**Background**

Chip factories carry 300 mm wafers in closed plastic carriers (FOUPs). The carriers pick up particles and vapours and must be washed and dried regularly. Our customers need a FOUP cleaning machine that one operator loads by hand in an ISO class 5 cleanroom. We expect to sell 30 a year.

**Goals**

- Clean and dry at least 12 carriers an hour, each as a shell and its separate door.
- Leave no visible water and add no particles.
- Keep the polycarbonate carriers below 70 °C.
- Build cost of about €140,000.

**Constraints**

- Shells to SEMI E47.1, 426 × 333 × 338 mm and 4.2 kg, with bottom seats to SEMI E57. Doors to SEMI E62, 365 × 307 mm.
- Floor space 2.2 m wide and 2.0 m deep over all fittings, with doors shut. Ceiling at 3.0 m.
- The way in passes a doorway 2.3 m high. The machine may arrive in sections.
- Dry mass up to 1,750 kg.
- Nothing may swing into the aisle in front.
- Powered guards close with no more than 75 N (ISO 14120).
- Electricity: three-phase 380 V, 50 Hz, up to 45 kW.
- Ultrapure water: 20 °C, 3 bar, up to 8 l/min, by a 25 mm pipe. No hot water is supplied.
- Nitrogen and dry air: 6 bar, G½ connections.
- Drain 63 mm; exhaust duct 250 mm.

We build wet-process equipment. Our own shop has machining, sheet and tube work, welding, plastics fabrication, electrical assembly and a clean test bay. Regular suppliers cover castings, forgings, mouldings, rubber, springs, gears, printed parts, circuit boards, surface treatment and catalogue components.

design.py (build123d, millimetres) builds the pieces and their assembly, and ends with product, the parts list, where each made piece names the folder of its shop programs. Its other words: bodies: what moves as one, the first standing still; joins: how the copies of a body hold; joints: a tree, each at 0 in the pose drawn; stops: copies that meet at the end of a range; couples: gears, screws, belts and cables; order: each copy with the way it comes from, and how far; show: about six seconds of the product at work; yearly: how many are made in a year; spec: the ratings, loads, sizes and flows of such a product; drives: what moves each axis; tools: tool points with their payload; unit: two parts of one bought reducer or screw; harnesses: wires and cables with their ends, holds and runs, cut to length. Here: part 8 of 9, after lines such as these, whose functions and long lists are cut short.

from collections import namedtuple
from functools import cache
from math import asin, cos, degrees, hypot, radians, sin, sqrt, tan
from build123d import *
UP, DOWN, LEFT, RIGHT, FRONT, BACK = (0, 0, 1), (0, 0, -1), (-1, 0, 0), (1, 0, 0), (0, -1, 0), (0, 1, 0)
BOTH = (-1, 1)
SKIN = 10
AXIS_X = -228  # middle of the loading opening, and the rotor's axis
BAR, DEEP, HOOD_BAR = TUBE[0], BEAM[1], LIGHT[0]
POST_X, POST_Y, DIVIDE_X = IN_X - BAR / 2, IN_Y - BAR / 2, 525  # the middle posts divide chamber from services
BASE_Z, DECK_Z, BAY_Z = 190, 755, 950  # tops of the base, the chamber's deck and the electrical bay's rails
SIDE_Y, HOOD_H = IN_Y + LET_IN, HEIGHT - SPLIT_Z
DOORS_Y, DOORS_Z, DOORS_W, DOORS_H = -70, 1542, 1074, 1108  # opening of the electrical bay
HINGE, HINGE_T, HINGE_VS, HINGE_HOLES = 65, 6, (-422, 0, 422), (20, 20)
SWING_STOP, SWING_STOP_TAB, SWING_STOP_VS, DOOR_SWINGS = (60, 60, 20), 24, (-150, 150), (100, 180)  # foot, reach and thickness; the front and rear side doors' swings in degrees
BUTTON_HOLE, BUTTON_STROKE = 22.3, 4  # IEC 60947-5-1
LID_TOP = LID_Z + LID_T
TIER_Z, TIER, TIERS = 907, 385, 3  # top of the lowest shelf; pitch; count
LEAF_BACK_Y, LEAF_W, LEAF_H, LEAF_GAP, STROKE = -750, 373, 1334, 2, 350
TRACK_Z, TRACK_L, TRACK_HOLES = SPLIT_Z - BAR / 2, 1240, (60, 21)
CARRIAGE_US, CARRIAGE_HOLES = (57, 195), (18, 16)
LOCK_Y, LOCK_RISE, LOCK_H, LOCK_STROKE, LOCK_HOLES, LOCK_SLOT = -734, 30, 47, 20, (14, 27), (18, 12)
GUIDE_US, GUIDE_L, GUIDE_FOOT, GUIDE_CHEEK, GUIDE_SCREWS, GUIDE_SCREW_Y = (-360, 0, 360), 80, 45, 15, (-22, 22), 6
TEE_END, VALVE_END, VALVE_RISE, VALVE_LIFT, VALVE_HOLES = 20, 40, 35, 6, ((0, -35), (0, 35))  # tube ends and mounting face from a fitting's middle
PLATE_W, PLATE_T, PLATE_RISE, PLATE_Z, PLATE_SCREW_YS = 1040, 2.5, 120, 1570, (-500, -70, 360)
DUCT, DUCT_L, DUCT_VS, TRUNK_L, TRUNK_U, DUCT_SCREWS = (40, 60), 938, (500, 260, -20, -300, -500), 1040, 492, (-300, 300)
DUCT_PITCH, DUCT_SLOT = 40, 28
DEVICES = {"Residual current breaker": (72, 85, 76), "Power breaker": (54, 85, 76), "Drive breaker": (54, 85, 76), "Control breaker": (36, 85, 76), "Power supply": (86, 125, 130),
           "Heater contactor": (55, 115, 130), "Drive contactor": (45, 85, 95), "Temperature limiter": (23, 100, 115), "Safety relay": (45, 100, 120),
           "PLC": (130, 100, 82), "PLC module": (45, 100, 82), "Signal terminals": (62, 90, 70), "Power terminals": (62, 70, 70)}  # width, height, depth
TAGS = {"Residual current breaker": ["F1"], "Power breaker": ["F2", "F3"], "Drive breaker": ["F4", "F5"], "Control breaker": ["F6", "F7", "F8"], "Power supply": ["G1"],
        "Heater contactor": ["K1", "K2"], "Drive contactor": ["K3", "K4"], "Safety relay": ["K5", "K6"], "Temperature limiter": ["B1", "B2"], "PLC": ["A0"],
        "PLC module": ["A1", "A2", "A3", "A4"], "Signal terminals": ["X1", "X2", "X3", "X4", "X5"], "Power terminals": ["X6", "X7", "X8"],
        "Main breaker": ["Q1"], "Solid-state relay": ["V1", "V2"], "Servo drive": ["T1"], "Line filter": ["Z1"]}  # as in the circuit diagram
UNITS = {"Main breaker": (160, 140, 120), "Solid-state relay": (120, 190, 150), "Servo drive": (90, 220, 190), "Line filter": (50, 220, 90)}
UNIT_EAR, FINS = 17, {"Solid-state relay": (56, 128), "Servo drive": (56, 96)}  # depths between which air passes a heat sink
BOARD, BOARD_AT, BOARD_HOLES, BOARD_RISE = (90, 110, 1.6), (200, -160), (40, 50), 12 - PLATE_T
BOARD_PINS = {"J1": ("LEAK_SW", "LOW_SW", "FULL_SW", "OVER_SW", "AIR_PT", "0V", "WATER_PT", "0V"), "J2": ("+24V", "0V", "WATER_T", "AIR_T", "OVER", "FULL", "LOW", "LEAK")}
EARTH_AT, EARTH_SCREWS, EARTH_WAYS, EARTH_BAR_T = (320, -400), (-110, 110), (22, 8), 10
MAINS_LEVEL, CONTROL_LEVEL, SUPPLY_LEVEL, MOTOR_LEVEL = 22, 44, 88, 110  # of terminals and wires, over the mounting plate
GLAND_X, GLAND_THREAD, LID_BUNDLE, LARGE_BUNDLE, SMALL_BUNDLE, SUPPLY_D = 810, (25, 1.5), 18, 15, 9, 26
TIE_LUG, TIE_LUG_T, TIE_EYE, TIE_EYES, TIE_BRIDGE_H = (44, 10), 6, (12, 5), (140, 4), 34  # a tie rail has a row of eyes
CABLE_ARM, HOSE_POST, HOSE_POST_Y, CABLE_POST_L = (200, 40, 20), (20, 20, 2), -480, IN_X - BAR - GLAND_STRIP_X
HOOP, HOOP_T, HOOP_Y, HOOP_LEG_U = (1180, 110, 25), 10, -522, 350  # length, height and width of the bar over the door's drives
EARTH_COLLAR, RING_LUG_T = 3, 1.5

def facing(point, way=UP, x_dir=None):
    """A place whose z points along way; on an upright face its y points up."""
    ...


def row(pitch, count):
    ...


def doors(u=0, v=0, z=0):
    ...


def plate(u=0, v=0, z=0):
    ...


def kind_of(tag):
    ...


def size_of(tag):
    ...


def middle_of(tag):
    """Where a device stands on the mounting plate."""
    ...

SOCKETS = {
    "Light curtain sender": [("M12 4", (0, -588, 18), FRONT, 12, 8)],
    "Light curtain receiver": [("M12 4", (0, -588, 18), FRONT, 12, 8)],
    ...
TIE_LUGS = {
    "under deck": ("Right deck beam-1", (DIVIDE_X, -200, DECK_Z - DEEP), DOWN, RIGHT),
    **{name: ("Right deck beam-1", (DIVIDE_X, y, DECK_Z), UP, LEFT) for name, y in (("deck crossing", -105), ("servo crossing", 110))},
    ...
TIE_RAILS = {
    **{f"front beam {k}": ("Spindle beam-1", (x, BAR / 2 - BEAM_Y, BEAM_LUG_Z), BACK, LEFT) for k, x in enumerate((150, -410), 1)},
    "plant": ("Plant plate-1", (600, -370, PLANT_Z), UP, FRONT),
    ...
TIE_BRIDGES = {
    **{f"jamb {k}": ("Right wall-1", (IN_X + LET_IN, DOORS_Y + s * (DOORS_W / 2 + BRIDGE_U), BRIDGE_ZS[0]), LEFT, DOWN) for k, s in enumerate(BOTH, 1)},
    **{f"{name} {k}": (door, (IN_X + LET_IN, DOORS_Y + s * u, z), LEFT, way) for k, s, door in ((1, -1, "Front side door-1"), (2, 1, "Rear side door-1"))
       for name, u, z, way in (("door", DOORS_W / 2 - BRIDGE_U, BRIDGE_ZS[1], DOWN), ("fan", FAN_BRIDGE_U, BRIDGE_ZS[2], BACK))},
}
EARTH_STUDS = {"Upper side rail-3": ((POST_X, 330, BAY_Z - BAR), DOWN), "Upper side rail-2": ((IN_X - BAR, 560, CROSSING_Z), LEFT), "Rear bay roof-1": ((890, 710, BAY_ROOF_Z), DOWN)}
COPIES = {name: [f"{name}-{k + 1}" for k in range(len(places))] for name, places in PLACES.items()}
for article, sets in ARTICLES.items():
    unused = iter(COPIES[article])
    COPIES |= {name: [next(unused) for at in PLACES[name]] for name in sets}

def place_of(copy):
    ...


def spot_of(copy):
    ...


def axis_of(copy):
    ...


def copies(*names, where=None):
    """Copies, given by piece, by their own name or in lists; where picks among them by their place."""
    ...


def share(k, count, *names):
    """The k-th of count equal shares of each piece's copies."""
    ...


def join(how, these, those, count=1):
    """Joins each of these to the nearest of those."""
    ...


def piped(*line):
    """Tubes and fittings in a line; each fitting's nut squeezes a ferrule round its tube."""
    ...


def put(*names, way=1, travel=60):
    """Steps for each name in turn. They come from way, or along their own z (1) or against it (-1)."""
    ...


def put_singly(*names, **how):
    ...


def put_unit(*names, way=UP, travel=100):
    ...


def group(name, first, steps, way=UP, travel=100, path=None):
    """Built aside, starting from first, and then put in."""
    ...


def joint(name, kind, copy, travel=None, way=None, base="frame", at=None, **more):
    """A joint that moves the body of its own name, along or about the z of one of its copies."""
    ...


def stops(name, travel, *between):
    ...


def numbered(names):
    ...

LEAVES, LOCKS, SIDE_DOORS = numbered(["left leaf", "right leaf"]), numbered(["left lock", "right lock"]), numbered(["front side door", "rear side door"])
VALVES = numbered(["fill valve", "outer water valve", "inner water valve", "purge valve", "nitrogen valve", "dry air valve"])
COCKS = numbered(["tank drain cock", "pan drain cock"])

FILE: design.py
WATER_MANIFOLDS = ["Water manifold-1", "Offset water manifold-1", "Offset water manifold-2", "Water manifold-2"]
COVERS = list(zip(["front cover", "rear cover", "left cover", "right cover"], copies("Lower cover", "Side cover")))
HOOKS = [(k, f"hook {k}") for k, copy in numbered(copies("Hook"))]
PUSHES = list(zip(["start", "open door", "shut door", "index", "stop", "reset", "emergency stop"], copies("Green button", "Red button", "Stop mushroom"),
                  copies("Green button body", "Red button body", "Stop button body")))
WALLS = {FRONT: "Front wall", BACK: "Rear wall", LEFT: "Left wall", RIGHT: "Right wall"}
HOOD_WALLS = {FRONT: "Hood front wall", BACK: "Hood rear wall", LEFT: "Hood side wall-1", RIGHT: "Hood side wall-2"}


def behind(way, name):
    """The cleats, or their screws, of one wall."""
    return copies(name, where=lambda spot: spot.dot(Vector(way)) > (POST_X if way[0] else POST_Y) - 1)


HOLDERS = {"Tie lug": TIE_LUGS, "Tie rail": TIE_RAILS, "Tie bridge": TIE_BRIDGES}
CARRIERS = dict(zip(copies(*HOLDERS, "Earth stud"), [*(carrier for table in HOLDERS.values() for carrier, *place in table.values()), *EARTH_STUDS]))


def welded_on(*names):
    """The tie lugs, rails and bridges and the earth studs on these."""
    return [copy for copy, carrier in CARRIERS.items() if carrier in copies(*names)]


BODIES = {
    "frame": [],
    "rotor": copies("Shaft", "Coupling key", "Hub key", "Circlip", "Lower bearing inner", "Upper bearing inner", "Rotor hub", "Splash cap", "Hub screw", "Rotor cap", "Cap screw",
                    "Upper coupling hub", "Lower coupling hub", "Coupling spider", "Coupling set screw", "Gearbox output", "Rotor wheel", "Bottom ring", "Tie rod", "Tie rod screw",
                    "Wheel screw", "Ring screw", "Shell shelf", "Shell side", "Door shelf", "Door side", "Coupling pin", "Misload post", "Misload screw", "Bumper", "Bumper screw",
                    "Door guide", "Door guide screw", "Lip block", "Hook washer", "Hook screw", "FOUP shell", "FOUP door"),
    "motor": copies("Motor shaft", "Gearbox input", "Input set screw"),
    "fan": copies("Fan impeller"),
    **{name: [f"Hook-{k}"] for k, name in HOOKS},
    **{name: share(k - 1, 2, "Leaf face", "Leaf back", "Leaf bar", "Leaf standoff", "Leaf screw", "Pane", "Carriage", "Leaf hanger", "Carriage screw", "Hanger screw",
                   "Drive arm", "Door rod", "Rod bush") + copies("Pane gasket", "Meeting seal")[k - 1::2] for k, name in LEAVES},
    **{name: [f"Lock pin-{k}"] for k, name in LOCKS},
    **{name: [f"Valve stem-{k}"] for k, name in VALVES},
    **{name: copies(name.capitalize()) + share(k - 1, 2, "Door pull", "Hinge door half", "Hinge door screw", "Filter fan", "Guard armature", "Armature screw")
       + welded_on(name.capitalize()) for k, name in SIDE_DOORS},
    **{name: [cover] + share(k, 4, "Strike disc", "Cover pull") for k, (name, cover) in enumerate(COVERS)},
    **{name: [cap] for name, cap, body in PUSHES},
    "selector": copies("Selector knob"),
    **{name: [f"Drain cock plug-{k}"] for k, name in COCKS},
    "main switch": copies("Main switch handle"),
    "isolator": copies("Isolator handle"),
}

JOINTS = [
    joint("rotor", "hinge", "Shaft-1"),
    joint("motor", "hinge", "Motor shaft-1"),
    joint("fan", "hinge", "Fan impeller-1"),
    *(joint(name, "slide", f"Door rod-{k}", STROKE, after={lock: LOCK_STROKE}) for (k, name), (_, lock) in zip(LEAVES, LOCKS)),
    *(joint(name, "slide", f"Lock pin-{k}", LOCK_STROKE, BACK) for k, name in LOCKS),
    *(joint(name, "slide", f"Valve stem-{k}", VALVE_LIFT) for k, name in VALVES),
    *(joint(name, "hinge", f"Hook-{k}", 90, -Vector(axis_of(f"Hook-{k}")), "rotor", holds_by=[f"Hook washer-{k}", f"Hook-{k}"]) for k, name in HOOKS),
    # Open, the side doors swing freely; shut, their guard locks' magnets hold them
    *(joint(name, "hinge", None, swing, (0, 0, side), at=doors(side * DOORS_W / 2, 0, SKIN + HINGE_T).position, holds_by="hand") for (k, name), side, swing in zip(SIDE_DOORS, BOTH, DOOR_SWINGS)),
    *(joint(name, "slide", cover, 150, loose=True) for name, cover in COVERS),  # each is pulled off two magnets and set aside
    # The buttons spring back; only the emergency stop latches, until it is twisted
    *(joint(name, "slide", cap, BUTTON_STROKE, -Vector(axis_of(cap)), holds_by=[body, cap]) for name, cap, body in PUSHES),
    joint("selector", "hinge", "Selector knob-1", 90, -Vector(axis_of("Selector knob-1")), holds_by=["Selector body-1", "Selector knob-1"]),
    *(joint(name, "hinge", f"Drain cock plug-{k}", 90, holds_by=[f"Drain cock-{k}", f"Drain cock plug-{k}"]) for k, name in COCKS),
    joint("main switch", "hinge", "Main switch handle-1", 90, holds_by=["Main breaker-1", "Main switch handle-1"]),
    joint("isolator", "hinge", "Isolator handle-1", 90, holds_by=["Isolator-1", "Isolator handle-1"]),
]

STOPS = [
    *(stop for k, name in LEAVES for stop in stops(name, STROKE, f"Door rod-{k}", f"Door cylinder-{k}")),
    *(stop for k, name in LOCKS for stop in stops(name, LOCK_STROKE, f"Lock pin-{k}", f"Lock cylinder-{k}")),
    *(stop for k, name in VALVES for stop in stops(name, VALVE_LIFT, f"Valve stem-{k}", f"Valve body-{k}")),
    *(stop for k, name in HOOKS for stop in stops(name, 90, f"Hook-{k}", f"Lip block-{k}")),
    *({"joint": name, "at": 0, "between": [f"Guard armature-{k}", f"Guard lock-{k}"]} for k, name in SIDE_DOORS),
    {"joint": "front side door", "at": DOOR_SWINGS[0], "between": ["Front side door-1", "Swing stop-1"]},
    {"joint": "rear side door", "at": DOOR_SWINGS[1], "between": ["Hinge door half-6", "Hinge wall half-6"]},
    *({"joint": name, "at": BUTTON_STROKE, "between": [cap, body]} for name, cap, body in PUSHES),
]

# Rotor: 6.4 N m x 25 x 0.95, the peak limited to the gearbox's; its 40 kg m2 are 0.064 at the motor, 19 times the motor's own 0.0033.
# Leaves: they shut with 1.6 bar on the rod side, under the 75 N of ISO 14120, and open with 6 bar on the full piston. Locks and valves: 6 bar less their springs.
DRIVES = [
    {"joint": "rotor", "by": ["Motor case-1", "Motor shaft-1"], "rated": 152, "peak": 400, "speed": 720, "brake": True},
    {"joint": "fan", "by": ["Fan stator-1", "Fan impeller-1"], "rated": 2, "peak": 2.4, "speed": 18000, "brake": False},
    *({"joint": name, "by": [f"Door cylinder-{k}", f"Door rod-{k}"], "rated": 66, "peak": 290, "speed": 200, "brake": False} for k, name in LEAVES),
    *({"joint": name, "by": [f"Lock cylinder-{k}", f"Lock pin-{k}"], "rated": 120, "peak": 140, "speed": 100, "brake": False} for k, name in LOCKS),
    *({"joint": name, "by": [f"Valve body-{k}", f"Valve stem-{k}"], "rated": 600, "peak": 750, "speed": 30, "brake": False} for k, name in VALVES),
]

# Steel is TIG welded; polypropylene is welded with hot gas and rod.
JOINS = [
    *join("weld", ("Long rail", "Sill rail", "Head rail", "Short rail", "Side rail", "Upper side rail", "Partition rail", "Left deck beam", "Right deck beam"), "Post", 2),
    *join("weld", ("Spindle beam", "Bearer"), ("Left deck beam", "Right deck beam"), 2),
    *join("weld", "Joist", "Side rail", 2), *join("weld", "Beam sleeve", "Spindle beam"),
    *join("weld", "Corner plate", "Post"), *join("weld", "Corner plate", "Side rail"), *join("weld", "Corner plate", ("Long rail", "Short rail")),
    *join("weld", ("Joist", "Skid", "Gas skid", "Tank boss-6"), "Leak pan"), *join("weld", ("Skid", "Canister tray"), "Plant plate"), *join("weld", "Door gutter", "Sill rail"),
    *join("weld", ("Hood long rail", "Hood top rail", "Hood side rail", "Hood foot rail"), "Hood post", 2), *join("weld", "Lifting socket", "Hood post"),
    *join("weld", "Air rail", "Hood foot rail", 2), *join("weld", "Roof rail", "Hood side rail", 2), *join("weld", "Access tube", "Hood foot rail"),

    *(seam for way, name in WALLS.items() for seam in join("weld", behind(way, "Cleat"), name)),
    *(seam for way, name in HOOD_WALLS.items() for seam in join("weld", behind(way, "Hood cleat") + behind(way, copies("Long band", "Side band")) + ["Roof-1"], name)),
    *join("weld", ("Left wall", "Right wall"), ("Front wall", "Rear wall"), 2), *join("weld", "Hood side wall", ("Hood front wall", "Hood rear wall"), 2),
    *join("weld", ("Jamb", "Sill", "Recess cheek", "Recess head", "Recess sill"), "Front wall"), *join("weld", ("Door stop bar", "Swing stop"), "Right wall"), *join("weld", "Upper stack", "Roof"),
    *(seam for k, name in enumerate(WALLS.values()) for seam in join("weld", share(k, 4, "Cover stop"), name)),
    *join("press", "Cover magnet", "Cover stop"), *join("press", "Strike disc", ("Lower cover", "Side cover")), *join("snap", "Cover pull", ("Lower cover", "Side cover")),
    *(catch for k, name in SIDE_DOORS for catch in join("snap", share(k - 1, 2, "Door pull", "Filter fan"), name.capitalize())),
    *join("snap", ("Cable port", "Supply port"), "Right wall"),

    *join("weld", ("Bowl floor", "Throat side", "Throat sill", "Bowl rim", "Bowl foot", "Riser bracket", "Sensor boss"), "Bowl wall"),
    *join("weld", ("Throat side", "Throat sill", "Bowl rim"), "Door frame"), *join("weld", "Throat side", ("Throat sill", "Bowl rim"), 2),
    *join("weld", ("Pedestal", "Baffle post", "Outlet tube"), "Bowl floor"), *join("weld", ("Pedestal foot", "Pedestal flange"), "Pedestal"),
    *join("weld", ("Outlet tube", "Gas port", "Outflow trough", "Outflow front", "Outflow back"), "Outflow top"),
    *join("weld", ("Outflow front", "Outflow back", "Drain stub", "Outflow leg"), "Outflow trough"), *join("weld", "Probe boss-1", "Outflow front"),
    *join("weld", ("Air neck", "Lifting lug", "Drive pad", "Lamp boss", "Probe boss-2"), "Chamber lid"), *join("weld", "Neck flange", "Air neck"),
    *join("weld", (WATER_MANIFOLDS, "Gas manifold"), "Bowl rim"), *join("weld", "Manifold ring", "Bowl wall"), *join("weld", "Sensor bracket", "Drive pad"),
    *([cap, pipe, "weld"] for cap, pipe in zip(copies("Weep cap", "Manifold cap"), copies(WATER_MANIFOLDS, "Gas manifold", "Inner manifold"))),
    *join("glue", "Door seal", "Door frame"), *join("glue", "Neck gasket", "Neck flange"),
    *join("press", ("Gas port", "Lower stack"), "Duct socket-1"), *join("press", ("Lower stack", "Upper stack"), "Expansion socket"),
    *join("clamp", "Duct clamp", ("Duct socket", "Expansion socket")), *piped("Drain stub", "Drain trap", "Drain pipe"), *join("snap", "Overflow grommet", "Outflow trough"),

    *join("weld", "Inner manifold", "Base plate"), *join("weld", ("Housing flange", "Manifold stay"), "Spindle housing"),
    *join("press", ("Lower bearing inner", "Upper bearing inner", "Coupling key", "Hub key"), "Shaft"), *join("snap", "Circlip", "Shaft"),
    *join("press", "Lower seal", "Lower sleeve"), *join("press", ("Inner seal", "Top seal"), "Seal retainer"),
    *join("weld", "Shell shelf", "Shell side", 2), *join("weld", "Door shelf", "Door side", 2), *join("weld", "Lip block", ("Shell shelf", "Door shelf")),
    *join("rests", "FOUP shell", "Coupling pin", 3), *join("rests", "FOUP door", "Door guide"),

    *join("weld", "Leaf standoff", "Leaf face"), *join("weld", "Leaf bar", "Leaf back"), *join("glue", "Meeting seal", "Leaf face-1"), *join("weld", "Drive arm", "Leaf hanger"),
    *join("glue", "Pane gasket", ("Leaf face", "Leaf back")),

    *join("weld", ("Tank front", "Tank back", "Tank side"), ("Tank trough", "Tank rim"), 2), *join("weld", ("Tank front", "Tank back"), "Tank side"),
    *join("weld", ("Tank rim", "Tank boss-2"), "Tank trough"),
    *join("weld", ("Heater socket", "Tank boss-1", "Tank boss-3", "Tank boss-4"), "Tank front"), *join("weld", ("Fill valve pad", "Tank boss-5"), "Tank lid"),
    *join("snap", "Fill grommet", "Tank lid"), *join("rests", "Canister", "Canister tray"), *join("snap", "Riser grommet", "Riser bracket"),
    *piped("Water inlet", "Link tube-9", "Flow limiter", "Link tube-10", "Valve body-1", "Fill tube"), *piped("Overflow check valve", "Link tube-8"),
    *piped("Tank connector-1", "Suction tube", "Water pump", "Delivery tube", "Water filter", "Filtered tube", "Check valve-1"),
    *piped("Block connector-1", "Valve tube-1", "Valve body-2", "Water riser", "Main tee-1", "Main tube-1", "Main tee-2", "Main tube-2", "Main tee-3", "Main tube-3", "Main elbow-1"),
    *piped("Block connector-2", "Valve tube-2", "Valve body-3", "Inner water tube", "Inner tee-1", "Link tube-6", "Inner elbow-1"),
    *piped("Gas inlet-1", "Inlet tube-1", "Regulator-1", "Link tube-1", "Gas tee-1", "Link tube-2", "Valve body-5", "Link tube-3", "Gas tee-2", "Link tube-4", "Gas filter-1",
           "Link tube-5", "Gas tee-3", "Gas riser", "Main tee-4", "Main tube-4", "Main tee-5", "Main tube-5", "Main tee-6", "Main tube-6", "Main elbow-2"),
    *piped("Gas inlet-2", "Inlet tube-2", "Regulator-2", "Long tube", "Valve body-6", "Dry air tube", "Gas tee-2"),
    *piped("Gas tee-3", "Inner gas tube", "Inner tee-2", "Link tube-7", "Inner elbow-2"),
    *piped("Gas tee-1", "Purge feed tube", "Gas filter-2", "Purge tube", "Valve body-4", "Short tube", "Check valve-2"),
    *([fitting, pipe, "crimp"] for fitting, pipe in zip(share(0, 2, "Main tee", "Main elbow") + share(1, 2, "Main tee", "Main elbow") + copies("Inner tee", "Inner elbow"),
                                                        copies(WATER_MANIFOLDS, "Gas manifold", "Inner manifold"))),  # compression joints too
    *([clip, tube, "snap"] for clip, tube in zip(copies("Tube hanger"), copies("Inner gas tube", "Purge feed tube", "Inner water tube", "Purge tube", "Purge tube"))),

    *join("weld", ("Air box end", "Filter bulkhead", "Fan bulkhead", "Filter seat"), "Air box"), *join("weld", ("Air box end-1", "Filter bulkhead", "Filter stud"), "Filter seat"),
    *join("weld", "Long tapped strip", "Air box"), *join("weld", "Short tapped strip", "Air box end"), *join("glue", "Intake seal", "Air box top"), *join("rests", "Prefilter", "Prefilter tray"),

    *join("snap", tuple(DEVICES), "Top-hat rail"), *join("snap", "Wiring duct lid", "Wiring duct"), *join("snap", "Wiring trunk lid", "Wiring trunk"),
    *join("press", "Board standoff", "Mounting plate"),  # they clinch themselves into the sheet
    *join("press", "Busbar", "Residual current breaker"),  # its pins stand in the spring jaws of F1 to F6
    *([carrier, copy, "weld"] for copy, carrier in CARRIERS.items()), *join("weld", "Cable arm", "Right wall"), *join("weld", "Cable hoop", "Chamber lid"),
    *join("weld", "Hose post", ("Left deck beam", "Upper side rail-1"), 2), *join("weld", "Hose bar", "Spindle beam", 2), *join("weld", "Hose stub", ("Door gutter", "Outflow front")),
    *join("weld", "Sensor post", "Partition rail", 2), *join("weld", "Cable bar", ("Short rail-2", "Short rail-5"), 2), *join("weld", "Gland strip", "Partition rail-2"),
    *join("weld", "Cable post-1", "Plant plate"), *join("weld", "Cable post-2", "Spindle beam-2"), *join("weld", "Cable post-3", ("Gland strip", "Upper side rail-2"), 2),
    *join("weld", "Connector plate", ("Air rail-1", "Hood long rail-1"), 2), *join("weld", "Middle bay roof", "Air rail", 2), *join("weld", "Rear bay roof", ("Air rail-2", "Hood long rail-2"), 2),
]


def holder_steps(kind, k, lips):
    """One welded holder, to be set under the wheel."""
    first, second = share(k, 2, f"{kind} side")
    return group(f"{kind.lower()} holder {k + 1}", first, [*put(share(k, 2, f"{kind} shelf"), second, way=axis_of(first)), *put(lips)], DOWN)


def loading_steps(name, lift):
    """Each is lifted over the lip and set down."""
    outward = [Vector(spot_of(copy).X - AXIS_X, spot_of(copy).Y).normalized() for copy in copies(name)]
    return [{"put": [copy], "path": [[0, 0, lift], way * 400]} for copy, way in zip(copies(name), outward)]


def leaf_steps(k, name):
    def own(*names):
        return share(k - 1, 2, *names)
    out = axis_of(f"Door rod-{k}")
    return [
        *(step for copy, u in zip(own("Carriage"), CARRIAGE_US) for step in put(copy, way=out, travel=TRACK_L / 2 + 40 - u)),
        *group(f"{name} hanger", own("Leaf hanger"), put(own("Drive arm"), way=out)), *put(own("Carriage screw"), travel=20),
        *group(name, own("Leaf face"), [
            *put(own("Leaf standoff"), f"Pane gasket-{k}", own("Pane"), f"Pane gasket-{k + 2}"), *group(f"{name} back", own("Leaf back"), put(own("Leaf bar"), way=FRONT), BACK),
            *put(own("Leaf screw"), copies("Meeting seal")[k - 1:])], FRONT),
        *put(own("Hanger screw"), travel=26),
    ]


def cylinder_steps(k, name):
    out = axis_of(f"Door rod-{k}")
    fittings = [*put(*(share(k - 1, 2, piece) for piece in ("Cylinder foot", "Cylinder nut")), travel=80), *put(f"Rod bush-{2 * k - 1}", way=out)]
    return group(f"{name} cylinder", share(k - 1, 2, "Door cylinder", "Door rod"), fittings, path=[Vector(out) * -13.5, [0, 0, 100]])


def valve_steps(k, way):
    return [*put_unit(f"Valve body-{k}", f"Valve stem-{k}", way=way, travel=20), *put(share(k - 1, len(VALVES), "Valve screw"))]


def cleat_screw_way(copy, inward):
    """A screw is brought in through the lower cover's opening, through the side doors' opening, or from above."""
    spot, lift = spot_of(copy), Vector(axis_of(copy)) * 70
    if copy in COPIES["Cleat screw"]:
        return [lift, inward * 40, [AXIS_X - spot.X, 0, 0]] if inward.Y else [lift, [0, -spot.Y / 2, 0]]
    return [lift, inward * (400 if inward.Y and BAY_Z - BAR < spot.Z < DOORS_Z else 35)]


def wall_steps(way, steps=()):
    inward = tuple(-v for v in way)
    k = list(WALLS).index(way)
    return [*group(WALLS[way].lower(), WALLS[way], [*put(behind(way, "Cleat"), share(k, 4, "Cover stop"), way=inward), *steps, *put(share(k, 4, "Cover magnet"))], way, 250),
            *({"put": [copy], "path": cleat_screw_way(copy, Vector(inward))} for copy in behind(way, copies("Cleat screw", "Cleat pin")))]


def hood_wall_steps(way, steps=()):
    inward = tuple(-v for v in way)
    return [*group(HOOD_WALLS[way].lower(), HOOD_WALLS[way], [*put(behind(way, "Hood cleat"), way=inward), *put(behind(way, copies("Long band", "Side band"))), *steps], way),
            *({"put": [copy], "path": [Vector(axis_of(copy)) * 30, Vector(inward) * 40]} for copy in behind(way, "Hood cleat screw"))]


ORDER = [
    # The frame, on its feet
    {"put": ["Joist-2"]}, *put("Side rail-1", way=LEFT), *put("Side rail-2", way=RIGHT),
    *put(["Joist-1", "Joist-3"], ["Post-1", "Post-2", "Post-5", "Post-6"], ["Long rail-1", "Long rail-2"], ["Post-3", "Post-4"], "Short rail", way=UP),
    *put("Corner plate", way=DOWN), *put("Leak pan", "Tank boss-6", "Skid", "Gas skid", "Plant plate", "Canister tray", welded_on("Plant plate")), *put("Cable post-1", way=UP),
    *put("Left deck beam", "Right deck beam", "Spindle beam", way=UP), *put("Beam sleeve", travel=120), *put(welded_on("Left deck beam", "Right deck beam", "Spindle beam")),
    *put("Bearer", "Sill rail", "Door gutter", ["Long rail-3", "Long rail-4"], "Head rail", "Partition rail-1", "Sensor post", "Partition rail-2", "Hose post", "Upper side rail", way=UP),
    *put("Gland strip", "Cable post-3", way=UP), *put("Cable post-2", way=BACK), *put("Cable bar", "Hose bar", way=DOWN), *put(welded_on("Upper side rail"), "Hose stub-1"),
    *(step for k, foot in numbered(copies("Levelling foot")) for step in [*group(f"foot {k}", foot, put(f"Foot nut-{k}", way=UP), DOWN), *put_unit(f"Castor fork-{k}", f"Castor wheel-{k}", way=DOWN)]),
    *put("Castor screw", travel=25), *put_unit("Drain cock-2", "Drain cock plug-2", way=DOWN),

    # The bowl with its outer manifolds and outflow box
    *group("bowl", "Bowl floor", [
        *put("Pedestal", "Pedestal flange", "Baffle post"), *put("Pedestal foot", "Outlet tube", way=DOWN), *put("Bowl wall"), *put("Manifold ring", travel=1300), *put("Sensor boss", way=-1), *put("Bowl foot", way=DOWN),
        *(step for copy in copies("Riser bracket") for step in put(copy, way=tuple(place_of(copy).x_axis.direction))),
        *put("Throat sill", "Throat side", way=FRONT), *put("Bowl rim", "Door frame"), *put("Outflow top", way=DOWN), *put("Gas port"),
        *(step for pipe, cap in zip(copies(WATER_MANIFOLDS, "Gas manifold"), copies("Weep cap", "Manifold cap")) for step in group(f"capped {pipe.lower()}", pipe, put(cap), UP, 1300)),
        *put("Outflow trough", "Drain stub", "Outflow leg", "Leg screw", way=DOWN), *put("Outflow back", way=BACK), *put("Outflow front", "Probe boss-1"),
        *put("Straight nozzle", "Angled nozzle", "Gas jet")], UP, 1900),
    *put("Hose stub-2"), *put_singly("Lug screw", "Riser grommet"), *put("Pedestal washer"), *put("Pedestal bolt", travel=135), *put("Resistivity probe", travel=80), *put("Door seal"), *put("Overflow grommet", travel=8),
    {"put": ["Drain trap-1"], "path": [[0, 0, -35], [-150, 0, 0], [0, 0, 60]]}, *put("Drain pipe"), *put("Load sensor", way=-1, travel=70),
    *group("duct socket", "Duct socket", [*put("Duct clamp-1", way=DOWN), *put("Duct clamp-2")], UP, 60), *put("Lower stack"),
    *group("expansion socket", "Expansion socket", put("Duct clamp-3", way=DOWN), UP, 60),

    # Spindle and drive, built on the bench and lowered through the pedestal
    *group("spindle", "Base plate", [
        *put("Inner manifold", travel=300), *put(share(1, 2, "Manifold cap"), "Housing O-ring"),
        *group("housing", "Spindle housing", [*put("Housing flange", way=DOWN), *put("Manifold stay", travel=130)], UP, 1200), *put_singly("Housing screw"), *put("Inner nozzle", "Inner jet"),
        *group("shaft", "Shaft", [*put_unit("Lower bearing inner", "Lower bearing outer", way=DOWN, travel=110), *put("Circlip-1", way=DOWN, travel=80)], DOWN, 1300),
        *group("lower sleeve", "Lower sleeve", put("Lower seal", way=DOWN), DOWN, 110),
        *put("Upper sleeve", travel=150),
        *put("Bearing washer", travel=130), *put_unit("Upper bearing inner", "Upper bearing outer", travel=130), *put("Circlip-2", travel=110),
        *group("retainer", "Seal retainer", put("Inner seal", "Top seal"), UP, 110), *put("Retainer screw"),
        *put("Coupling key", "Hub key", way=RIGHT, travel=20), *put("Rotor hub", "Upper coupling hub", travel=90), *put("Coupling set screw-1", travel=20),
        *put("Coupling spider", "Lantern", way=DOWN, travel=120), *put("Lantern screw"),
        *group("drive", copies("Gearbox case", "Gearbox output", "Gearbox input"), [
            *put("Lower coupling hub", "Coupling set screw-2"), *put_unit("Motor case", "Motor shaft", way=DOWN), *put_singly("Motor screw", travel=30), *put("Input set screw")], DOWN),
        *put_singly("Gearbox screw", "Vibration sensor"), *put("Coupling guard", way=LEFT, travel=90), *put("Coupling guard screw"), *put("Base O-ring", way=DOWN, travel=600)], UP, 2000),
    *put("Base screw"), *put("Baffle", way=UP, travel=1400), *put("Baffle screw"), *put("Splash cap", travel=200),

    # The rotor, balanced and tried with its load
    *group("cage", "Rotor wheel", [
        *(step for k in range(2) for step in holder_steps("Shell", k, copies("Lip block")[k * TIERS:(k + 1) * TIERS] + [f"Lip block-{len(HOOKS) + k + 1}"])),
        *(step for k in range(2) for step in holder_steps("Door", k, copies("Lip block")[(k + 2) * TIERS:(k + 3) * TIERS])),
        *put("Wheel screw"), *put("Tie rod", "Bottom ring", way=DOWN), *put("Tie rod screw", "Ring screw", "Coupling pin", "Misload post", "Misload screw"),
        *put_singly("Bumper", travel=30), *put("Bumper screw", travel=30), *put_singly("Door guide", travel=30), *loading_steps("Door guide screw", 60), *loading_steps("FOUP shell", 22), *loading_steps("FOUP door", 16),
        *put("Hook", "Hook washer", "Hook screw")], UP, 1400),
    *put("Hub screw", "Rotor cap", "Cap screw"),

    # The lid and the ring mains
    *put("Lid gasket"),
    *group("lid", "Chamber lid", [
        *put("Air neck", "Neck flange", "Drive pad", "Sensor bracket", "Lifting lug", "Cable hoop", "Lamp boss", "Probe boss-2", way=UP),
        *put("Chamber lamp", "Air probe", "Pressure tap-3", "Neck gasket")], UP, 150),
    *put_singly("Lid screw"), *put("Main tee", "Main elbow", "Main tube"),

    # The loading door
    *put("Door track", way=UP), *put("Track screw", travel=30), *(step for leaf in LEAVES for step in leaf_steps(*leaf)),
    *put("Leaf guide-2", way=RIGHT, travel=LEAF_W + GUIDE_L), *put("Leaf guide-3", way=RIGHT), *put("Leaf guide-1", way=LEFT), *put("Leaf guide screw"),
    *(step for k, name in LOCKS for step in put_unit(f"Lock cylinder-{k}", f"Lock pin-{k}", way=BACK, travel=30)), *put("Lock screw"),
    *(step for leaf in LEAVES for step in cylinder_steps(*leaf)), *put("Cylinder foot screw", copies("Rod bush")[1::2], "Leaf sensor"),

    # The water plant
    *put("Water panel"), *group("water block", "Water block", put("Block connector", "Check valve", "Injection valve"), RIGHT), *put("Water block screw", travel=90),
    *put("Valve tube", travel=20), *put("Short tube", way=BACK), *valve_steps(2, BACK), *valve_steps(3, BACK), *valve_steps(4, BACK),
    *group("tank", "Tank trough", [
        *put("Tank boss-2"), *put("Tank side", way=RIGHT),
        *group("tank front", "Tank front", put("Heater socket", "Tank boss-1", "Tank boss-3", "Tank boss-4", welded_on("Tank front")), FRONT), *put("Tank back", way=BACK),
        *put("Tank rim", "Tank connector", "Overflow check valve", "Link tube-8", "Tank gasket"), *put_unit("Drain cock-1", "Drain cock plug-1", way=FRONT), *put("Water heater", travel=510),
        *group("tank lid", "Tank lid", put("Tank boss-5", "Fill valve pad", "Fill grommet")),
        *put("Tank lid screw", "Tank breather", "Level sensor", "Fill tube"), *valve_steps(1, BACK)], RIGHT, 550),
    *put_singly("Tank screw", "Leak sensor"), *put("Suction tube", "Water pump", "Delivery tube", way=FRONT, travel=20), *put("Pump screw"),
    *group("water filter", "Water filter", put("Filter stand", "Water filter screw", "Water gauge"), FRONT, 20), *put("Filter stand screw", "Filtered tube", "Dosing pump", "Dosing pump screw", "Canister"),

    # The gas panel, and the tubes to the manifolds
    *group("gas panel", "Gas panel", [
        *put(welded_on("Gas panel"), "Regulator", "Regulator screw", travel=18), *put("Link tube-1", "Gas tee-1", "Link tube-2", "Long tube", way=FRONT), *valve_steps(5, FRONT), *valve_steps(6, FRONT),
        *put("Link tube-3", "Gas tee-2", "Link tube-4", "Gas filter-1", "Link tube-5", "Gas tee-3", way=FRONT), *put("Dry air tube", way=LEFT), *put("Valve island", "Island screw")], LEFT, 250),
    *put("Gas panel screw"), *put_singly("Tube hanger", way=-1, travel=200), *put("Inner tee", "Inner elbow"),
    *put(["Link tube-6", "Link tube-7"], "Inner water tube", "Inner gas tube", "Purge feed tube", way=DOWN, travel=40),
    {"put": ["Gas filter-2"], "path": [[20, 0, 0], [0, 0, -150]]}, *put("Purge tube", way=DOWN, travel=40), *put("Water riser", "Gas riser", way=FRONT, travel=40),

    # The electrical bay
    *put("Partition", way=RIGHT, travel=450), *put("Partition screw", "Bay floor screw"),
    *group("switchgear", "Mounting plate", [
        *put("Board standoff", way=-1), *put("Top-hat rail", "Top-hat rail screw", "Wiring duct", "Wiring trunk", "Duct screw", *DEVICES),
        *put_unit("Main breaker", "Main switch handle", way=RIGHT), *put("Solid-state relay", "Servo drive", "Line filter", "Unit screw"),
        *put("Busbar", way=UP, travel=15), *put("Earth bar", "Earth bar screw", "Interface board", "Board screw")], RIGHT, 450),
    *put("Mounting plate screw", "Large gland", "Small gland", copies("Gland nut")[:-1], "Lid gland", "Hose union-3", "Earth nut-1"),

    # The walls, with their instruments
    *wall_steps(LEFT),
    *wall_steps(RIGHT, [*put("Swing stop"), *put("Cable arm", welded_on("Right wall"), way=LEFT), *put("Door stop bar", "Guard lock", way=-1), *put("Guard lock screw", "Cable port", "Supply port")]),
    *put("Inlet tube", "Link tube-10", "Flow limiter", "Link tube-9", way=BACK),
    *wall_steps(BACK, [*put("Water inlet", "Gas inlet", "Inlet nut"), *put_unit("Isolator", "Isolator handle", way=BACK, travel=120), *put("Isolator screw")]),
    *wall_steps(FRONT, [
        *put("Jamb", "Sill", "Recess cheek", "Recess head", "Recess sill", way=BACK), *put("Light curtain sender", "Light curtain receiver", "Curtain screw"),
        *(step for k in range(2) for step in put_unit(share(k, 2, "Gauge", "Gauge display"), way=FRONT)), *put("Gauge nut"),
        *group("control panel", "Control panel", [
            *put("Touch screen", "Screen screw"), *(step for name, cap, body in PUSHES for step in put_unit(body, cap, way=axis_of(cap))),
            *put_unit("Selector body", "Selector knob", way=axis_of("Selector body-1")), *put("Switch nut")], BACK),
        *put("Panel screw")]),

    # The top section, with the drying air unit
    *group("top section", "Air rail-1", [
        *put("Hood foot rail", "Air rail-2", "Hood post", "Lifting socket", "Hood long rail", "Hood top rail", "Hood side rail", "Roof rail", way=UP), *put("Access tube", travel=HOOD_H),
        *put("Connector plate", "Middle bay roof", "Rear bay roof", welded_on("Air rail", "Roof rail", "Connector plate", "Rear bay roof")),
        *group("air box", "Air box", [
            *put("Air box end", "Filter bulkhead", "Fan bulkhead", "Filter seat", "Filter stud", welded_on("Air box"), travel=380), *put("Long tapped strip", "Short tapped strip", way=DOWN),
            *put("Ioniser", share(0, 2, "Ioniser screw"), "Fan socket", copies("Gland nut")[-1], copies("Pressure tap")[:2], travel=380)], UP, 450),
        *put("Power socket", "Lamp socket", "Ioniser socket", copies("Hose union")[:2], "Ioniser supply", share(1, 2, "Ioniser screw")),
        *group("fan", copies("Fan stator", "Fan impeller"), [*put("Fan stand", way=DOWN), *put("Fan screw")], UP, 450), *put("Air box screw", "Fan stand screw"),
        *put("Air box gasket", "Air box top", "Air top screw", "Inlet ring", "Inlet ring screw"), *put("Air heater", travel=400), *put("Air heater screw", "Intake seal")]),
    *put_singly("Hood bolt", travel=HOOD_H + 20), {"put": ["Earth nut-2"], "path": [[-40, 0, 0], [0, -300, -300], [300, 0, 0]]}, *put("Earth nut-3"),
    *hood_wall_steps(LEFT), *hood_wall_steps(RIGHT), *hood_wall_steps(BACK),
    *hood_wall_steps(FRONT, [*put_unit("Lamp base", "Red lens", "Yellow lens", "Green lens", way=FRONT), *put("Lamp screw")]),
    *put("Upper stack", "Roof"),

    # Filters, doors and covers
    *put("ULPA filter", travel=400), *put("Filter clamp", "Filter nut", "Filter lid", "Filter lid screw", "Prefilter tray", "Prefilter", "Roof cover", "Intake grille", "Roof cover screw", "Grille screw"),
    *({"put": [copy], "path": [[170, 0, 0], [0, 0, DOORS_Z - spot_of(copy).Z]]} for copy in copies("Wiring duct lid", "Wiring trunk lid")),
    *(step for k, name in SIDE_DOORS for step in group(name, name.capitalize(), [
        *put(welded_on(name.capitalize()), f"Door pull-{k}", f"Filter fan-{k}"), *put(f"Guard armature-{k}", way=-1), *put(share(k - 1, 2, "Armature screw")),
        *(step for pair in zip(share(k - 1, 2, "Hinge wall half"), share(k - 1, 2, "Hinge door half")) for step in put_unit(*pair, way=RIGHT)),
        *put(share(k - 1, 2, "Hinge door screw"))], RIGHT)),
    *put("Hinge wall screw"),
    *(step for k, (name, cover) in enumerate(COVERS) for step in group(name, cover, put(share(k, 4, "Strike disc"), share(k, 4, "Cover pull")), axis_of(cover))),
]

SHOW = [
    {"move": {"left lock": LOCK_STROKE, "right lock": LOCK_STROKE}, "seconds": 0.2},
    {"move": {"left leaf": STROKE, "right leaf": STROKE}, "seconds": 1.8},
    {"move": {"hook 1": 90, "hook 2": 90, "hook 3": 90}, "seconds": 0.4},
    {"move": {"hook 1": 0, "hook 2": 0, "hook 3": 0}, "seconds": 0.4},
    {"move": {"rotor": 180, "fill valve": VALVE_LIFT}, "seconds": 2},
    {"move": {"left leaf": 0, "right leaf": 0}, "seconds": 1.8},
    {"move": {"left lock": 0, "right lock": 0, "fill valve": 0}, "seconds": 0.2},
    {"move": {"outer water valve": VALVE_LIFT, "inner water valve": VALVE_LIFT, "rotor": 240}, "seconds": 0.5, "steady": True},
    {"move": {"purge valve": VALVE_LIFT, "rotor": 264}, "seconds": 0.2, "steady": True},
    {"move": {"outer water valve": 0, "inner water valve": 0, "purge valve": 0, "dry air valve": VALVE_LIFT, "rotor": 432, "fan": 1440}, "seconds": 0.4, "steady": True},
    {"move": {"dry air valve": 0, "nitrogen valve": VALVE_LIFT, "rotor": 720, "fan": 3600}, "seconds": 0.4, "steady": True},
]

# ---- Wires, cables and hoses

PLUG_LENGTHS = {"M8": 30, "M12": 40, "M17": 52, "M23": 64, "M40": 90, "D-sub": 34, "RJ45": 22, "BNC": 30, "pluggable": 10, "ring": 11, "ferrule": 5, "screw": 2}
SENSOR_COLOURS = "brown white blue black".split()  # IEC 60947-5-2
CORE_COLOURS = "white brown green yellow grey pink blue red black violet grey-pink red-blue white-green brown-green white-yellow".split()  # DIN 47100
POWER_COLOURS = "brown black grey green-yellow blue white".split()  # HD 308
Node = namedtuple("Node", "name kind words at way")  # an end or a hold: where its free length starts, and which way


def end(name, copy, by, place, **more):
    out = place.z_axis.direction
    words = {"on": copy, "by": by, "at": place.position, "out": out, "row": place.x_axis.direction, **more}
    return Node(name, "ends", words, place.position + out * PLUG_LENGTHS.get(by.split()[0], 0), out)


def plug(copy, k=0, **more):
    """In the k-th socket or port of a bought unit."""
    copy = copies(copy)[0]
    by, mouth, out = SOCKETS[copy.rpartition("-")[0]][k][:3]
    return end(f"{copy} {k + 1}", copy, by, place_of(copy) * facing(mouth, out), **({"keyed": "label"} if by[0] == "M" else {}), **more)


def device(tag):
    return f"{kind_of(tag)}-{TAGS[kind_of(tag)].index(tag) + 1}"


def terminals(name, level, pitch=0, by="ferrule", shift=0):
    """K1t is the top row of K1, and K1b its bottom row; J1 and J2 are on the board."""
    if name == "earth":
        return end(name, "Earth bar-1", by, plate(*EARTH_AT, EARTH_BAR_T), pitch=EARTH_WAYS[0])
    if name in BOARD_PINS:
        side = 1 if name == "J2" else -1
        at = plate(BOARD_AT[0], BOARD_AT[1] + side * (BOARD[1] / 2 + PLUG_LENGTHS["pluggable"]), BOARD_RISE + 5).position
        return Node(name, "ends", {"board": "Interface board-1", "ref": name, "keyed": "coding pegs"}, at, Vector(0, 0, side))
    tag, side = name[:2], 1 if name[2] == "t" else -1
    (u, v), edge = middle_of(tag), size_of(tag)[1] / 2 - UNIT_EAR * (kind_of(tag) in UNITS)
    return end(name, device(tag), by, plate() * facing((u + shift, v + side * edge, level), (0, side, 0), RIGHT), **({"pitch": pitch} if pitch else {"keyed": "label"}))


def field_side(tag):
    """Cables from the machine enter a terminal block from the front."""
    return end(tag, device(tag), "ferrule", plate(*middle_of(tag), size_of(tag)[2]), pitch=10 if kind_of(tag) == "Power terminals" else 1.8)


def ring_lug(k, out):
    stud = place_of(f"Earth stud-{k}") * Pos(0, 0, EARTH_COLLAR)
    return end(f"stud {k}", f"Earth stud-{k}", "ring M6", facing(stud.position, out, stud.z_axis.direction))


def hold(name, at, way, **more):
    return Node(name, "holds", {"at": at, "along": way, **more}, Vector(at), Vector(way))


def tie(name, copy, face, out, way, bundle, **more):
    return hold(name, Vector(face) + Vector(out) * bundle / 2, way, tie=copy, **more)


def clip(copy, face, out, way, bundle, **more):
    """A self-adhesive clip, for one light cable or hose on a flat face."""
    return hold(f"{copy} at {' '.join(f'{v:.0f}' for v in face)}", Vector(face) + Vector(out) * bundle / 2, way, by="tape", on=copy, **more)


def lug(name, bundle, shift=0, **more):
    piece, table = next((piece, table) for piece, table in HOLDERS.items() if name in table)
    carrier, foot, out, way = table[name]
    top = Vector(foot) + Vector(out) * (TIE_BRIDGE_H if table is TIE_BRIDGES else TIE_LUG[1]) + Vector(way) * shift
    return tie(f"{name} at {shift:g}" if shift else name, f"{piece}-{list(table).index(name) + 1}", top, out, way, bundle, **more)


def eyes(name, bundle):
    return [lug(name, bundle, shift) for shift in row(*TIE_EYES)]


def on_post(copy, at, out, way, bundle):
    """A tie round a post or bar, at this coordinate along it, with the bundle on the face that looks out."""
    lie = Vector(*(abs(round(v)) for v in place_of(copy).x_axis.direction))
    middle = spot_of(copy) + lie * (at - spot_of(copy).dot(lie))
    return tie(f"{copy} at {at:g}", copy, middle + Vector(out) * HOSE_POST[0] / 2, out, Vector(way).normalized(), bundle)


def across_bar(y, bundle):
    """A bundle that passes under the cable bar, at a slant."""
    return on_post("Cable bar-1", y, DOWN, (-2, -1, 0), bundle)


def on_hoop(x, out, bundle):
    """Cables lie on top of the hoop, and hoses on its front."""
    y, z = (0, 0) if out == UP else (-HOOP_T / 2, -HOOP[2] / 2)
    return tie(f"hoop at {x}", "Cable hoop-1", (x, HOOP_Y + y, LID_TOP + HOOP[1] + z), out, RIGHT, bundle)


def gland(copy):
    return hold(copy, spot_of(copy) + Vector(axis_of(copy)) * 18, axis_of(copy), by=copy)


def free_length(a, points, b):
    """Of a smooth curve through the points."""
    spots = [a.at, *map(Vector, points), b.at]
    legs = [q - p for p, q in zip(spots, spots[1:])]
    first, last = (min(angle, 180 - angle) if node.kind == "holds" else angle for node, angle in ((a, a.way.get_angle(legs[0])), (b, b.way.get_angle(-legs[-1]))))
    turns = [radians(angle) for angle in (first, *(p.get_angle(q) / 2 for p, q in zip(legs, legs[1:])), last)]
    return round(sum(leg.length + min(leg.length, 150) * (p * p + q * q) / 12 for leg, p, q in zip(legs, turns, turns[1:])) + 1)


def run(*way, **words):
    """Ends, holds and the points between them, in turn."""
    stations = [k for k, item in enumerate(way) if isinstance(item, Node)]
    via = [way[0]]
    for a, b in zip(stations, stations[1:]):
        via += [free_length(way[a], way[a + 1:b], way[b]), *way[a + 1:b + 1]]
    return {"via": via, **words}


def fan_out(start, ends, rise=35):
    """A run to each end, which swings out before it to meet it straight."""
    asides = [(start.at - to.at) - to.way * (start.at - to.at).dot(to.way) for to in ends]
    return [run(start, to.at + to.way * rise + aside.normalized() * min(rise / 2, aside.length / 3), to) for to, aside in zip(ends, asides)]


def harness(name, after, runs, cables=(), wires=()):
    nodes = [item for one in runs for item in one["via"] if isinstance(item, Node)]
    return {"name": name, "after": after, **{kind: {node.name: node.words for node in nodes if node.kind == kind} for kind in ("ends", "holds")},
            "runs": [{**one, "via": [item.name if isinstance(item, Node) else item for item in one["via"]]} for one in runs], "cables": list(cables), "wires": list(wires)}


def hose(a, b, d=6):
    return {"kind": f"PU hose {d}x{d - 2}", "d": d, "from": a.name, "to": b.name}


def next_pin(taken, name, net):
    """The first free terminal of an end; on the board, the first free one of that net."""
    k = next(k for k, own in numbered(BOARD_PINS.get(name, [net] * 48)) if own == net and (name, k) not in taken)
    taken.add((name, k))
    return k


def cables_from(root, *loads):
    """For each load: its end, the nets on its pins in turn (- for a free pin), the cable's kind and diameter, and the amps."""
    taken, found = set(), []
    for to, nets, (kind, d), amps in loads:
        colours = POWER_COLOURS if "PE" in nets.split() else SENSOR_COLOURS if len(nets.split()) < 5 else CORE_COLOURS
        cores = [[net, str(next_pin(taken, root.name, net)), str(k), colours[k - 1], 0 if net == "PE" else amps if k < 4 else min(amps, 0.5)]
                 for k, net in numbered(nets.split()) if net != "-"]
        found.append({"kind": f"{len(cores)}x{kind}", "d": d, "from": root.name, "to": to.name, "cores": cores})
    return found


def lead(name, after, way, nets, cable, amps):
    """A harness of one cable."""
    return harness(name, after, [run(*way)], cables_from(way[0], (way[-1], nets, cable, amps)))


def hose_line(name, after, *way, d=6):
    """A harness of one hose."""
    return harness(name, after, [run(*way)], [hose(way[0], way[-1], d)])


def panel_wires(circuit, colour):
    taken, found = set(), []
    for nets, chain, size, amps in circuit:
        for net in nets.split():
            pins = [f"{name}.{next_pin(taken, name, net)}" for name in chain.split()]
            shade = "green-yellow" if net == "PE" else "blue" if net.split("_")[-1] == "N" else "white" if net == "0V" else colour
            found += [[net, a, b, f"{size} mm2 {shade}", amps] for a, b in zip(pins, pins[1:])]
    return found


def duct_runs(ends, level, side):
    """From the middle of the trunk on one side along each duct, and out through the nearest slot to each end."""
    runs, branches = [], {}
    junction = hold("trunk", plate(side * TRUNK_U, DUCT_VS[2] + DUCT_SLOT, level).position, UP)
    for to in ends:
        u, v = (to.at + to.way * DUCT_PITCH).Y - DOORS_Y, to.at.Z - PLATE_Z
        duct, slot = min(DUCT_VS, key=lambda duct: abs(duct - v)), DUCT_PITCH * round(u / DUCT_PITCH)
        over = [] if abs(to.way.Z) > 0.5 else [to.at + to.way * 30 + (0, 0, 15 if duct > v else -15)]
        branches.setdefault(duct, {}).setdefault(slot, []).append([plate(slot, duct + (24 if v > duct else -24), level).position, *over, to])
    for duct, slots in branches.items():
        k, order = DUCT_VS.index(duct) + 1, sorted(slots, reverse=side > 0)
        line = [hold(f"duct {k} at {slot}", plate(slot + side * DUCT_SLOT, duct, level).position, BACK) for slot in order]
        if len(slots[order[-1]]) == 1:
            inside = {"in": f"Wiring duct-{k}"} if abs(order[-1] - order[-2]) > 3 * DUCT_PITCH else {}
            runs.append(run(line[-2], line.pop().at, *slots[order[-1]][0], **inside))
        runs += [run(outlet, *branch) for outlet, slot in zip(line, order) for branch in slots[slot]]
        climb = [] if duct == DUCT_VS[2] else [plate(side * (TRUNK_U + u), duct + (v if duct < 0 else -v), level).position for u, v in ((4, 90), (4, 30), (-6, 6))]
        first = f"Wiring trunk-{BOTH.index(side) + 1}" if climb else f"Wiring duct-{k}"
        runs += [run(junction, *climb, plate(side * (TRUNK_U - DUCT_SLOT), duct, level).position, line[0], **{"in": first}), run(*line, **{"in": f"Wiring duct-{k}"})]
    return runs, junction


def phases(name):
    return f"{name}_U {name}_V {name}_W"


def ends_of(circuit):
    return list(dict.fromkeys(name for nets, chain, size, amps in circuit for name in chain.split()))


# Nets, the terminals that they loop through, mm2 and amps
COILS = "SEAL LEFT_FREE RIGHT_FREE LEFT_OUT LEFT_IN RIGHT_OUT RIGHT_IN PUMP FILL OUTER_WATER INNER_WATER PURGE NITROGEN DRY_AIR"
FEEDER_CIRCUIT = [("L1 L2 L3", "Q1b F1b", 25, 60), ("N", "Q1b F1b", 25, 2.4)]
MAINS_CIRCUIT = [
    *((phases(f"AIR{k}"), chain, 10, 27) for k, chain in numbered(["F2b K1t", "K1b V1b", "V1t X6b"])),
    *((phases(f"WATER{k}"), chain, 10, 27) for k, chain in numbered(["F3b K2t", "K2b V2b", "V2t X7t"])),
    *((phases(f"ROTOR{k}"), chain, 1.5, 6) for k, chain in numbered(["F4b K3t", "K3b Z1t", "Z1b T1b"])),
    *((phases(f"FAN{k}"), chain, 1.5, 1.3) for k, chain in numbered(["F5b K4t", "K4b X8b"])),
    ("CONTROL_L CONTROL_N", "F6b G1t", 1.5, 2.4),
    *(("PE", f"earth {name}", size, 0) for name, size in (("X8b", 1.5), ("G1t", 1.5), ("X7t", 10), ("Q1b", 16), ("X6b", 10), ("T1b", 2.5))),
]
CONTROL_CIRCUIT = [
    ("DC", "G1b F8b F7b", 4, 6.5),
    ("+24V", "J2 F7t A4t A3t A0t K5b K6b B1b B2b", 0.75, 3),
    ("+24VF", "X2t X1t F8t X4b X3b X5b", 1.5, 3.5),
    ("0V", "G1b X2t X1t X4b X3b X5b X8b", 1.5, 3.5),
    ("0V", "G1b A2b A0t A1t A3t A4t J2", 0.75, 1.5),
    ("0V", "G1b K5b K6b B1b B2b K4b K3b K1b K2b V1b V2b T1t", 0.75, 1.5),
    ("ARMED", "K6b K5b A0b", 0.75, 1.5),
    ("CLEAR", "T1t K6b A0t A2b", 0.75, 0.6),
    *((nets, chain, 0.5, 0.1) for nets, chain in [
        ("STOP_A STOP_B", "K5b X4b"), ("LOOP_A LOOP_B", "X4t X5b"), ("GUARD_A GUARD_B", "X5b K5t"), ("RESET", "K5b X4b A0t"), ("CURTAIN_A CURTAIN_B", "X2t K6b"),
        ("START OPEN SHUT INDEX STOP AUTO", "X4b A0t"), ("FAN_SPEED", "A0t X8b"), ("ROTOR_ON", "A0b K3b"), ("FAN_ON", "A0b K4b"),
        ("AIR_ON", "A0b B1b"), ("AIR_COIL", "B1b K1b"), ("AIR_PULSE", "A0b V1b"), ("AIR_LIMIT_A AIR_LIMIT_B", "X6b B1t"),
        ("WATER_ON", "A0b B2b"), ("WATER_COIL", "B2b K2b"), ("WATER_PULSE", "A0b V2b"), ("WATER_LIMIT_A WATER_LIMIT_B", "X7t B2t"),
        ("LEFT_OPEN LEFT_SHUT RIGHT_OPEN RIGHT_SHUT LEFT_LOCKED RIGHT_LOCKED IONISER_OK", "X3b A1t"), ("TIER_1 TIER_2 TIER_3", "X3b A3t"), ("LEAF_TEST LEAF_SAFE", "X3b K6t"), (COILS, "A2b X1t"),
        ("FILTER_DP CHAMBER_DP", "X4b A3t"), ("VIBRATION", "X1t A3b"), ("RESISTIVITY", "X2t A3b"),
        ("LIGHT IONISE", "A4t X3b"), ("RED YELLOW GREEN BUZZER GUARD_HOLD", "A4t X5b"), ("DOSE", "A4b X2t"),
        ("AIR_PT 0V", "X3b J1"), ("LEAK_SW LOW_SW FULL_SW OVER_SW WATER_PT 0V", "X2t J1"), ("LEAK LOW FULL OVER", "J2 A1t"), ("AIR_T WATER_T", "J2 A3t")]),
]
SENSOR_CABLE, SCREENED_CABLE, MULTICORE, SWITCH_CABLE = ("0.25 cable", 4.6), ("0.25 screened cable", 5), ("0.25 cable", 6.3), ("0.5 cable", 5)
HEATER_CABLE, FAN_CABLE, SUPPLY_CABLE, THIN_CABLE = ("6 cable", LARGE_BUNDLE), ("1.5 cable", 9), ("25 cable", SUPPLY_D), ("0.14 cable", 3.7)
AIR_HEATER_NETS, FAN_NETS = f"{phases('AIR3')} PE AIR_LIMIT_A AIR_LIMIT_B", f"{phases('FAN2')} PE 0V FAN_SPEED"
LAMP_NETS, IONISER_NETS = "RED YELLOW GREEN BUZZER 0V", "+24VF IONISE 0V IONISER_OK"
PLATE_IN, BAY_DONE, TOP_BUILT, TOP_ON, DOORS_HUNG = COPIES["Mounting plate screw"][0], "Earth nut-1", "Intake seal-1", "Earth nut-3", COPIES["Hinge wall screw"][0]  # steps of the order


def switchgear_harnesses():
    def flank(name, side, v, level, by, **more):
        u, middle = middle_of(name[:2])
        return end(name, device(name[:2]), by, plate() * facing((u + side * size_of(name[:2])[0] / 2, middle + v, level), (side, 0, 0)), **more)

    ports = [terminals(f"A0b port {k}", CONTROL_LEVEL, by="RJ45", shift=shift) for k, shift in numbered((-50, 30))] + [flank("T1 port", -1, -50, CONTROL_LEVEL, "RJ45")]
    mains, _ = duct_runs([terminals(name, MAINS_LEVEL, 18 if name[0] in "FQV" else 10) for name in ends_of(MAINS_CIRCUIT)], MAINS_LEVEL, 1)
    control, junction = duct_runs([terminals(name, CONTROL_LEVEL, 2.7) for name in ends_of(CONTROL_CIRCUIT)] + ports, CONTROL_LEVEL, -1)
    screen, switch = plug("Touch screen", 1), flank("Q1", 1, 0, SUPPLY_LEVEL, "ferrule", pitch=20)
    inlet = end("inlet", "Supply port-1", "open", facing(spot_of("Supply port-1") + (5, 0, 0), LEFT))
    relief = tie("arm", "Cable arm-3", spot_of("Cable arm-3") - (110, 0, 0), UP, LEFT, SUPPLY_D)
    line, load = (plug("Isolator", k, pitch=20) for k in range(2))
    feeder = [terminals("Q1b", SUPPLY_LEVEL, 18), *(plate(*point).position for point in ((285, 278, 88), (215, 298, 70), (140, 295, 26))), terminals("F1b", MAINS_LEVEL, 18)]
    bar = end("earth", "Earth bar-1", "ferrule", plate(EARTH_AT[0] + row(*EARTH_WAYS)[-1], EARTH_AT[1], EARTH_BAR_T))
    return [
        lead("Supply", TOP_ON, [inlet, relief, (737, 642, 1915), (706, 698, 1844), (711, 755, 1753), line], f"{phases('LINE')} PE LINE_N", SUPPLY_CABLE, 60),
        lead("Switched supply", TOP_ON, [load, (725, 620, 1560), (745, 540, 1740), (757, 455, 1910), switch], f"{phases('MAIN')} PE MAIN_N", SUPPLY_CABLE, 60),
        harness("Mains", PLATE_IN, mains, wires=panel_wires(MAINS_CIRCUIT, "black")),
        harness("Feeder", PLATE_IN, [run(*feeder, cover="ties")], wires=panel_wires(FEEDER_CIRCUIT, "black")),
        harness("Control", TOP_ON, [*control, run(junction, plate(-TRUNK_U - 24, 60, CONTROL_LEVEL).position, screen)],
                [{"kind": "Cat6", "d": 5, "from": a.name, "to": b.name} for a, b in ((ports[0], screen), ports[1:])], panel_wires(CONTROL_CIRCUIT, "blue")),
        harness("Frame earth", "Gland nut-6", [run(bar, (745, 327, 1140), gland("Small gland-3"), (785, 328, 895), ring_lug(1, LEFT))],
                wires=[["PE", "earth.1", "stud 1.1", "25 mm2 green-yellow"]]),
        harness("Top earth", "Hood bolt-4", [run(ring_lug(2, BACK), (908, 635, 2197), ring_lug(3, FRONT))], wires=[["PE", "stud 2.1", "stud 3.1", "16 mm2 green-yellow"]]),
    ]
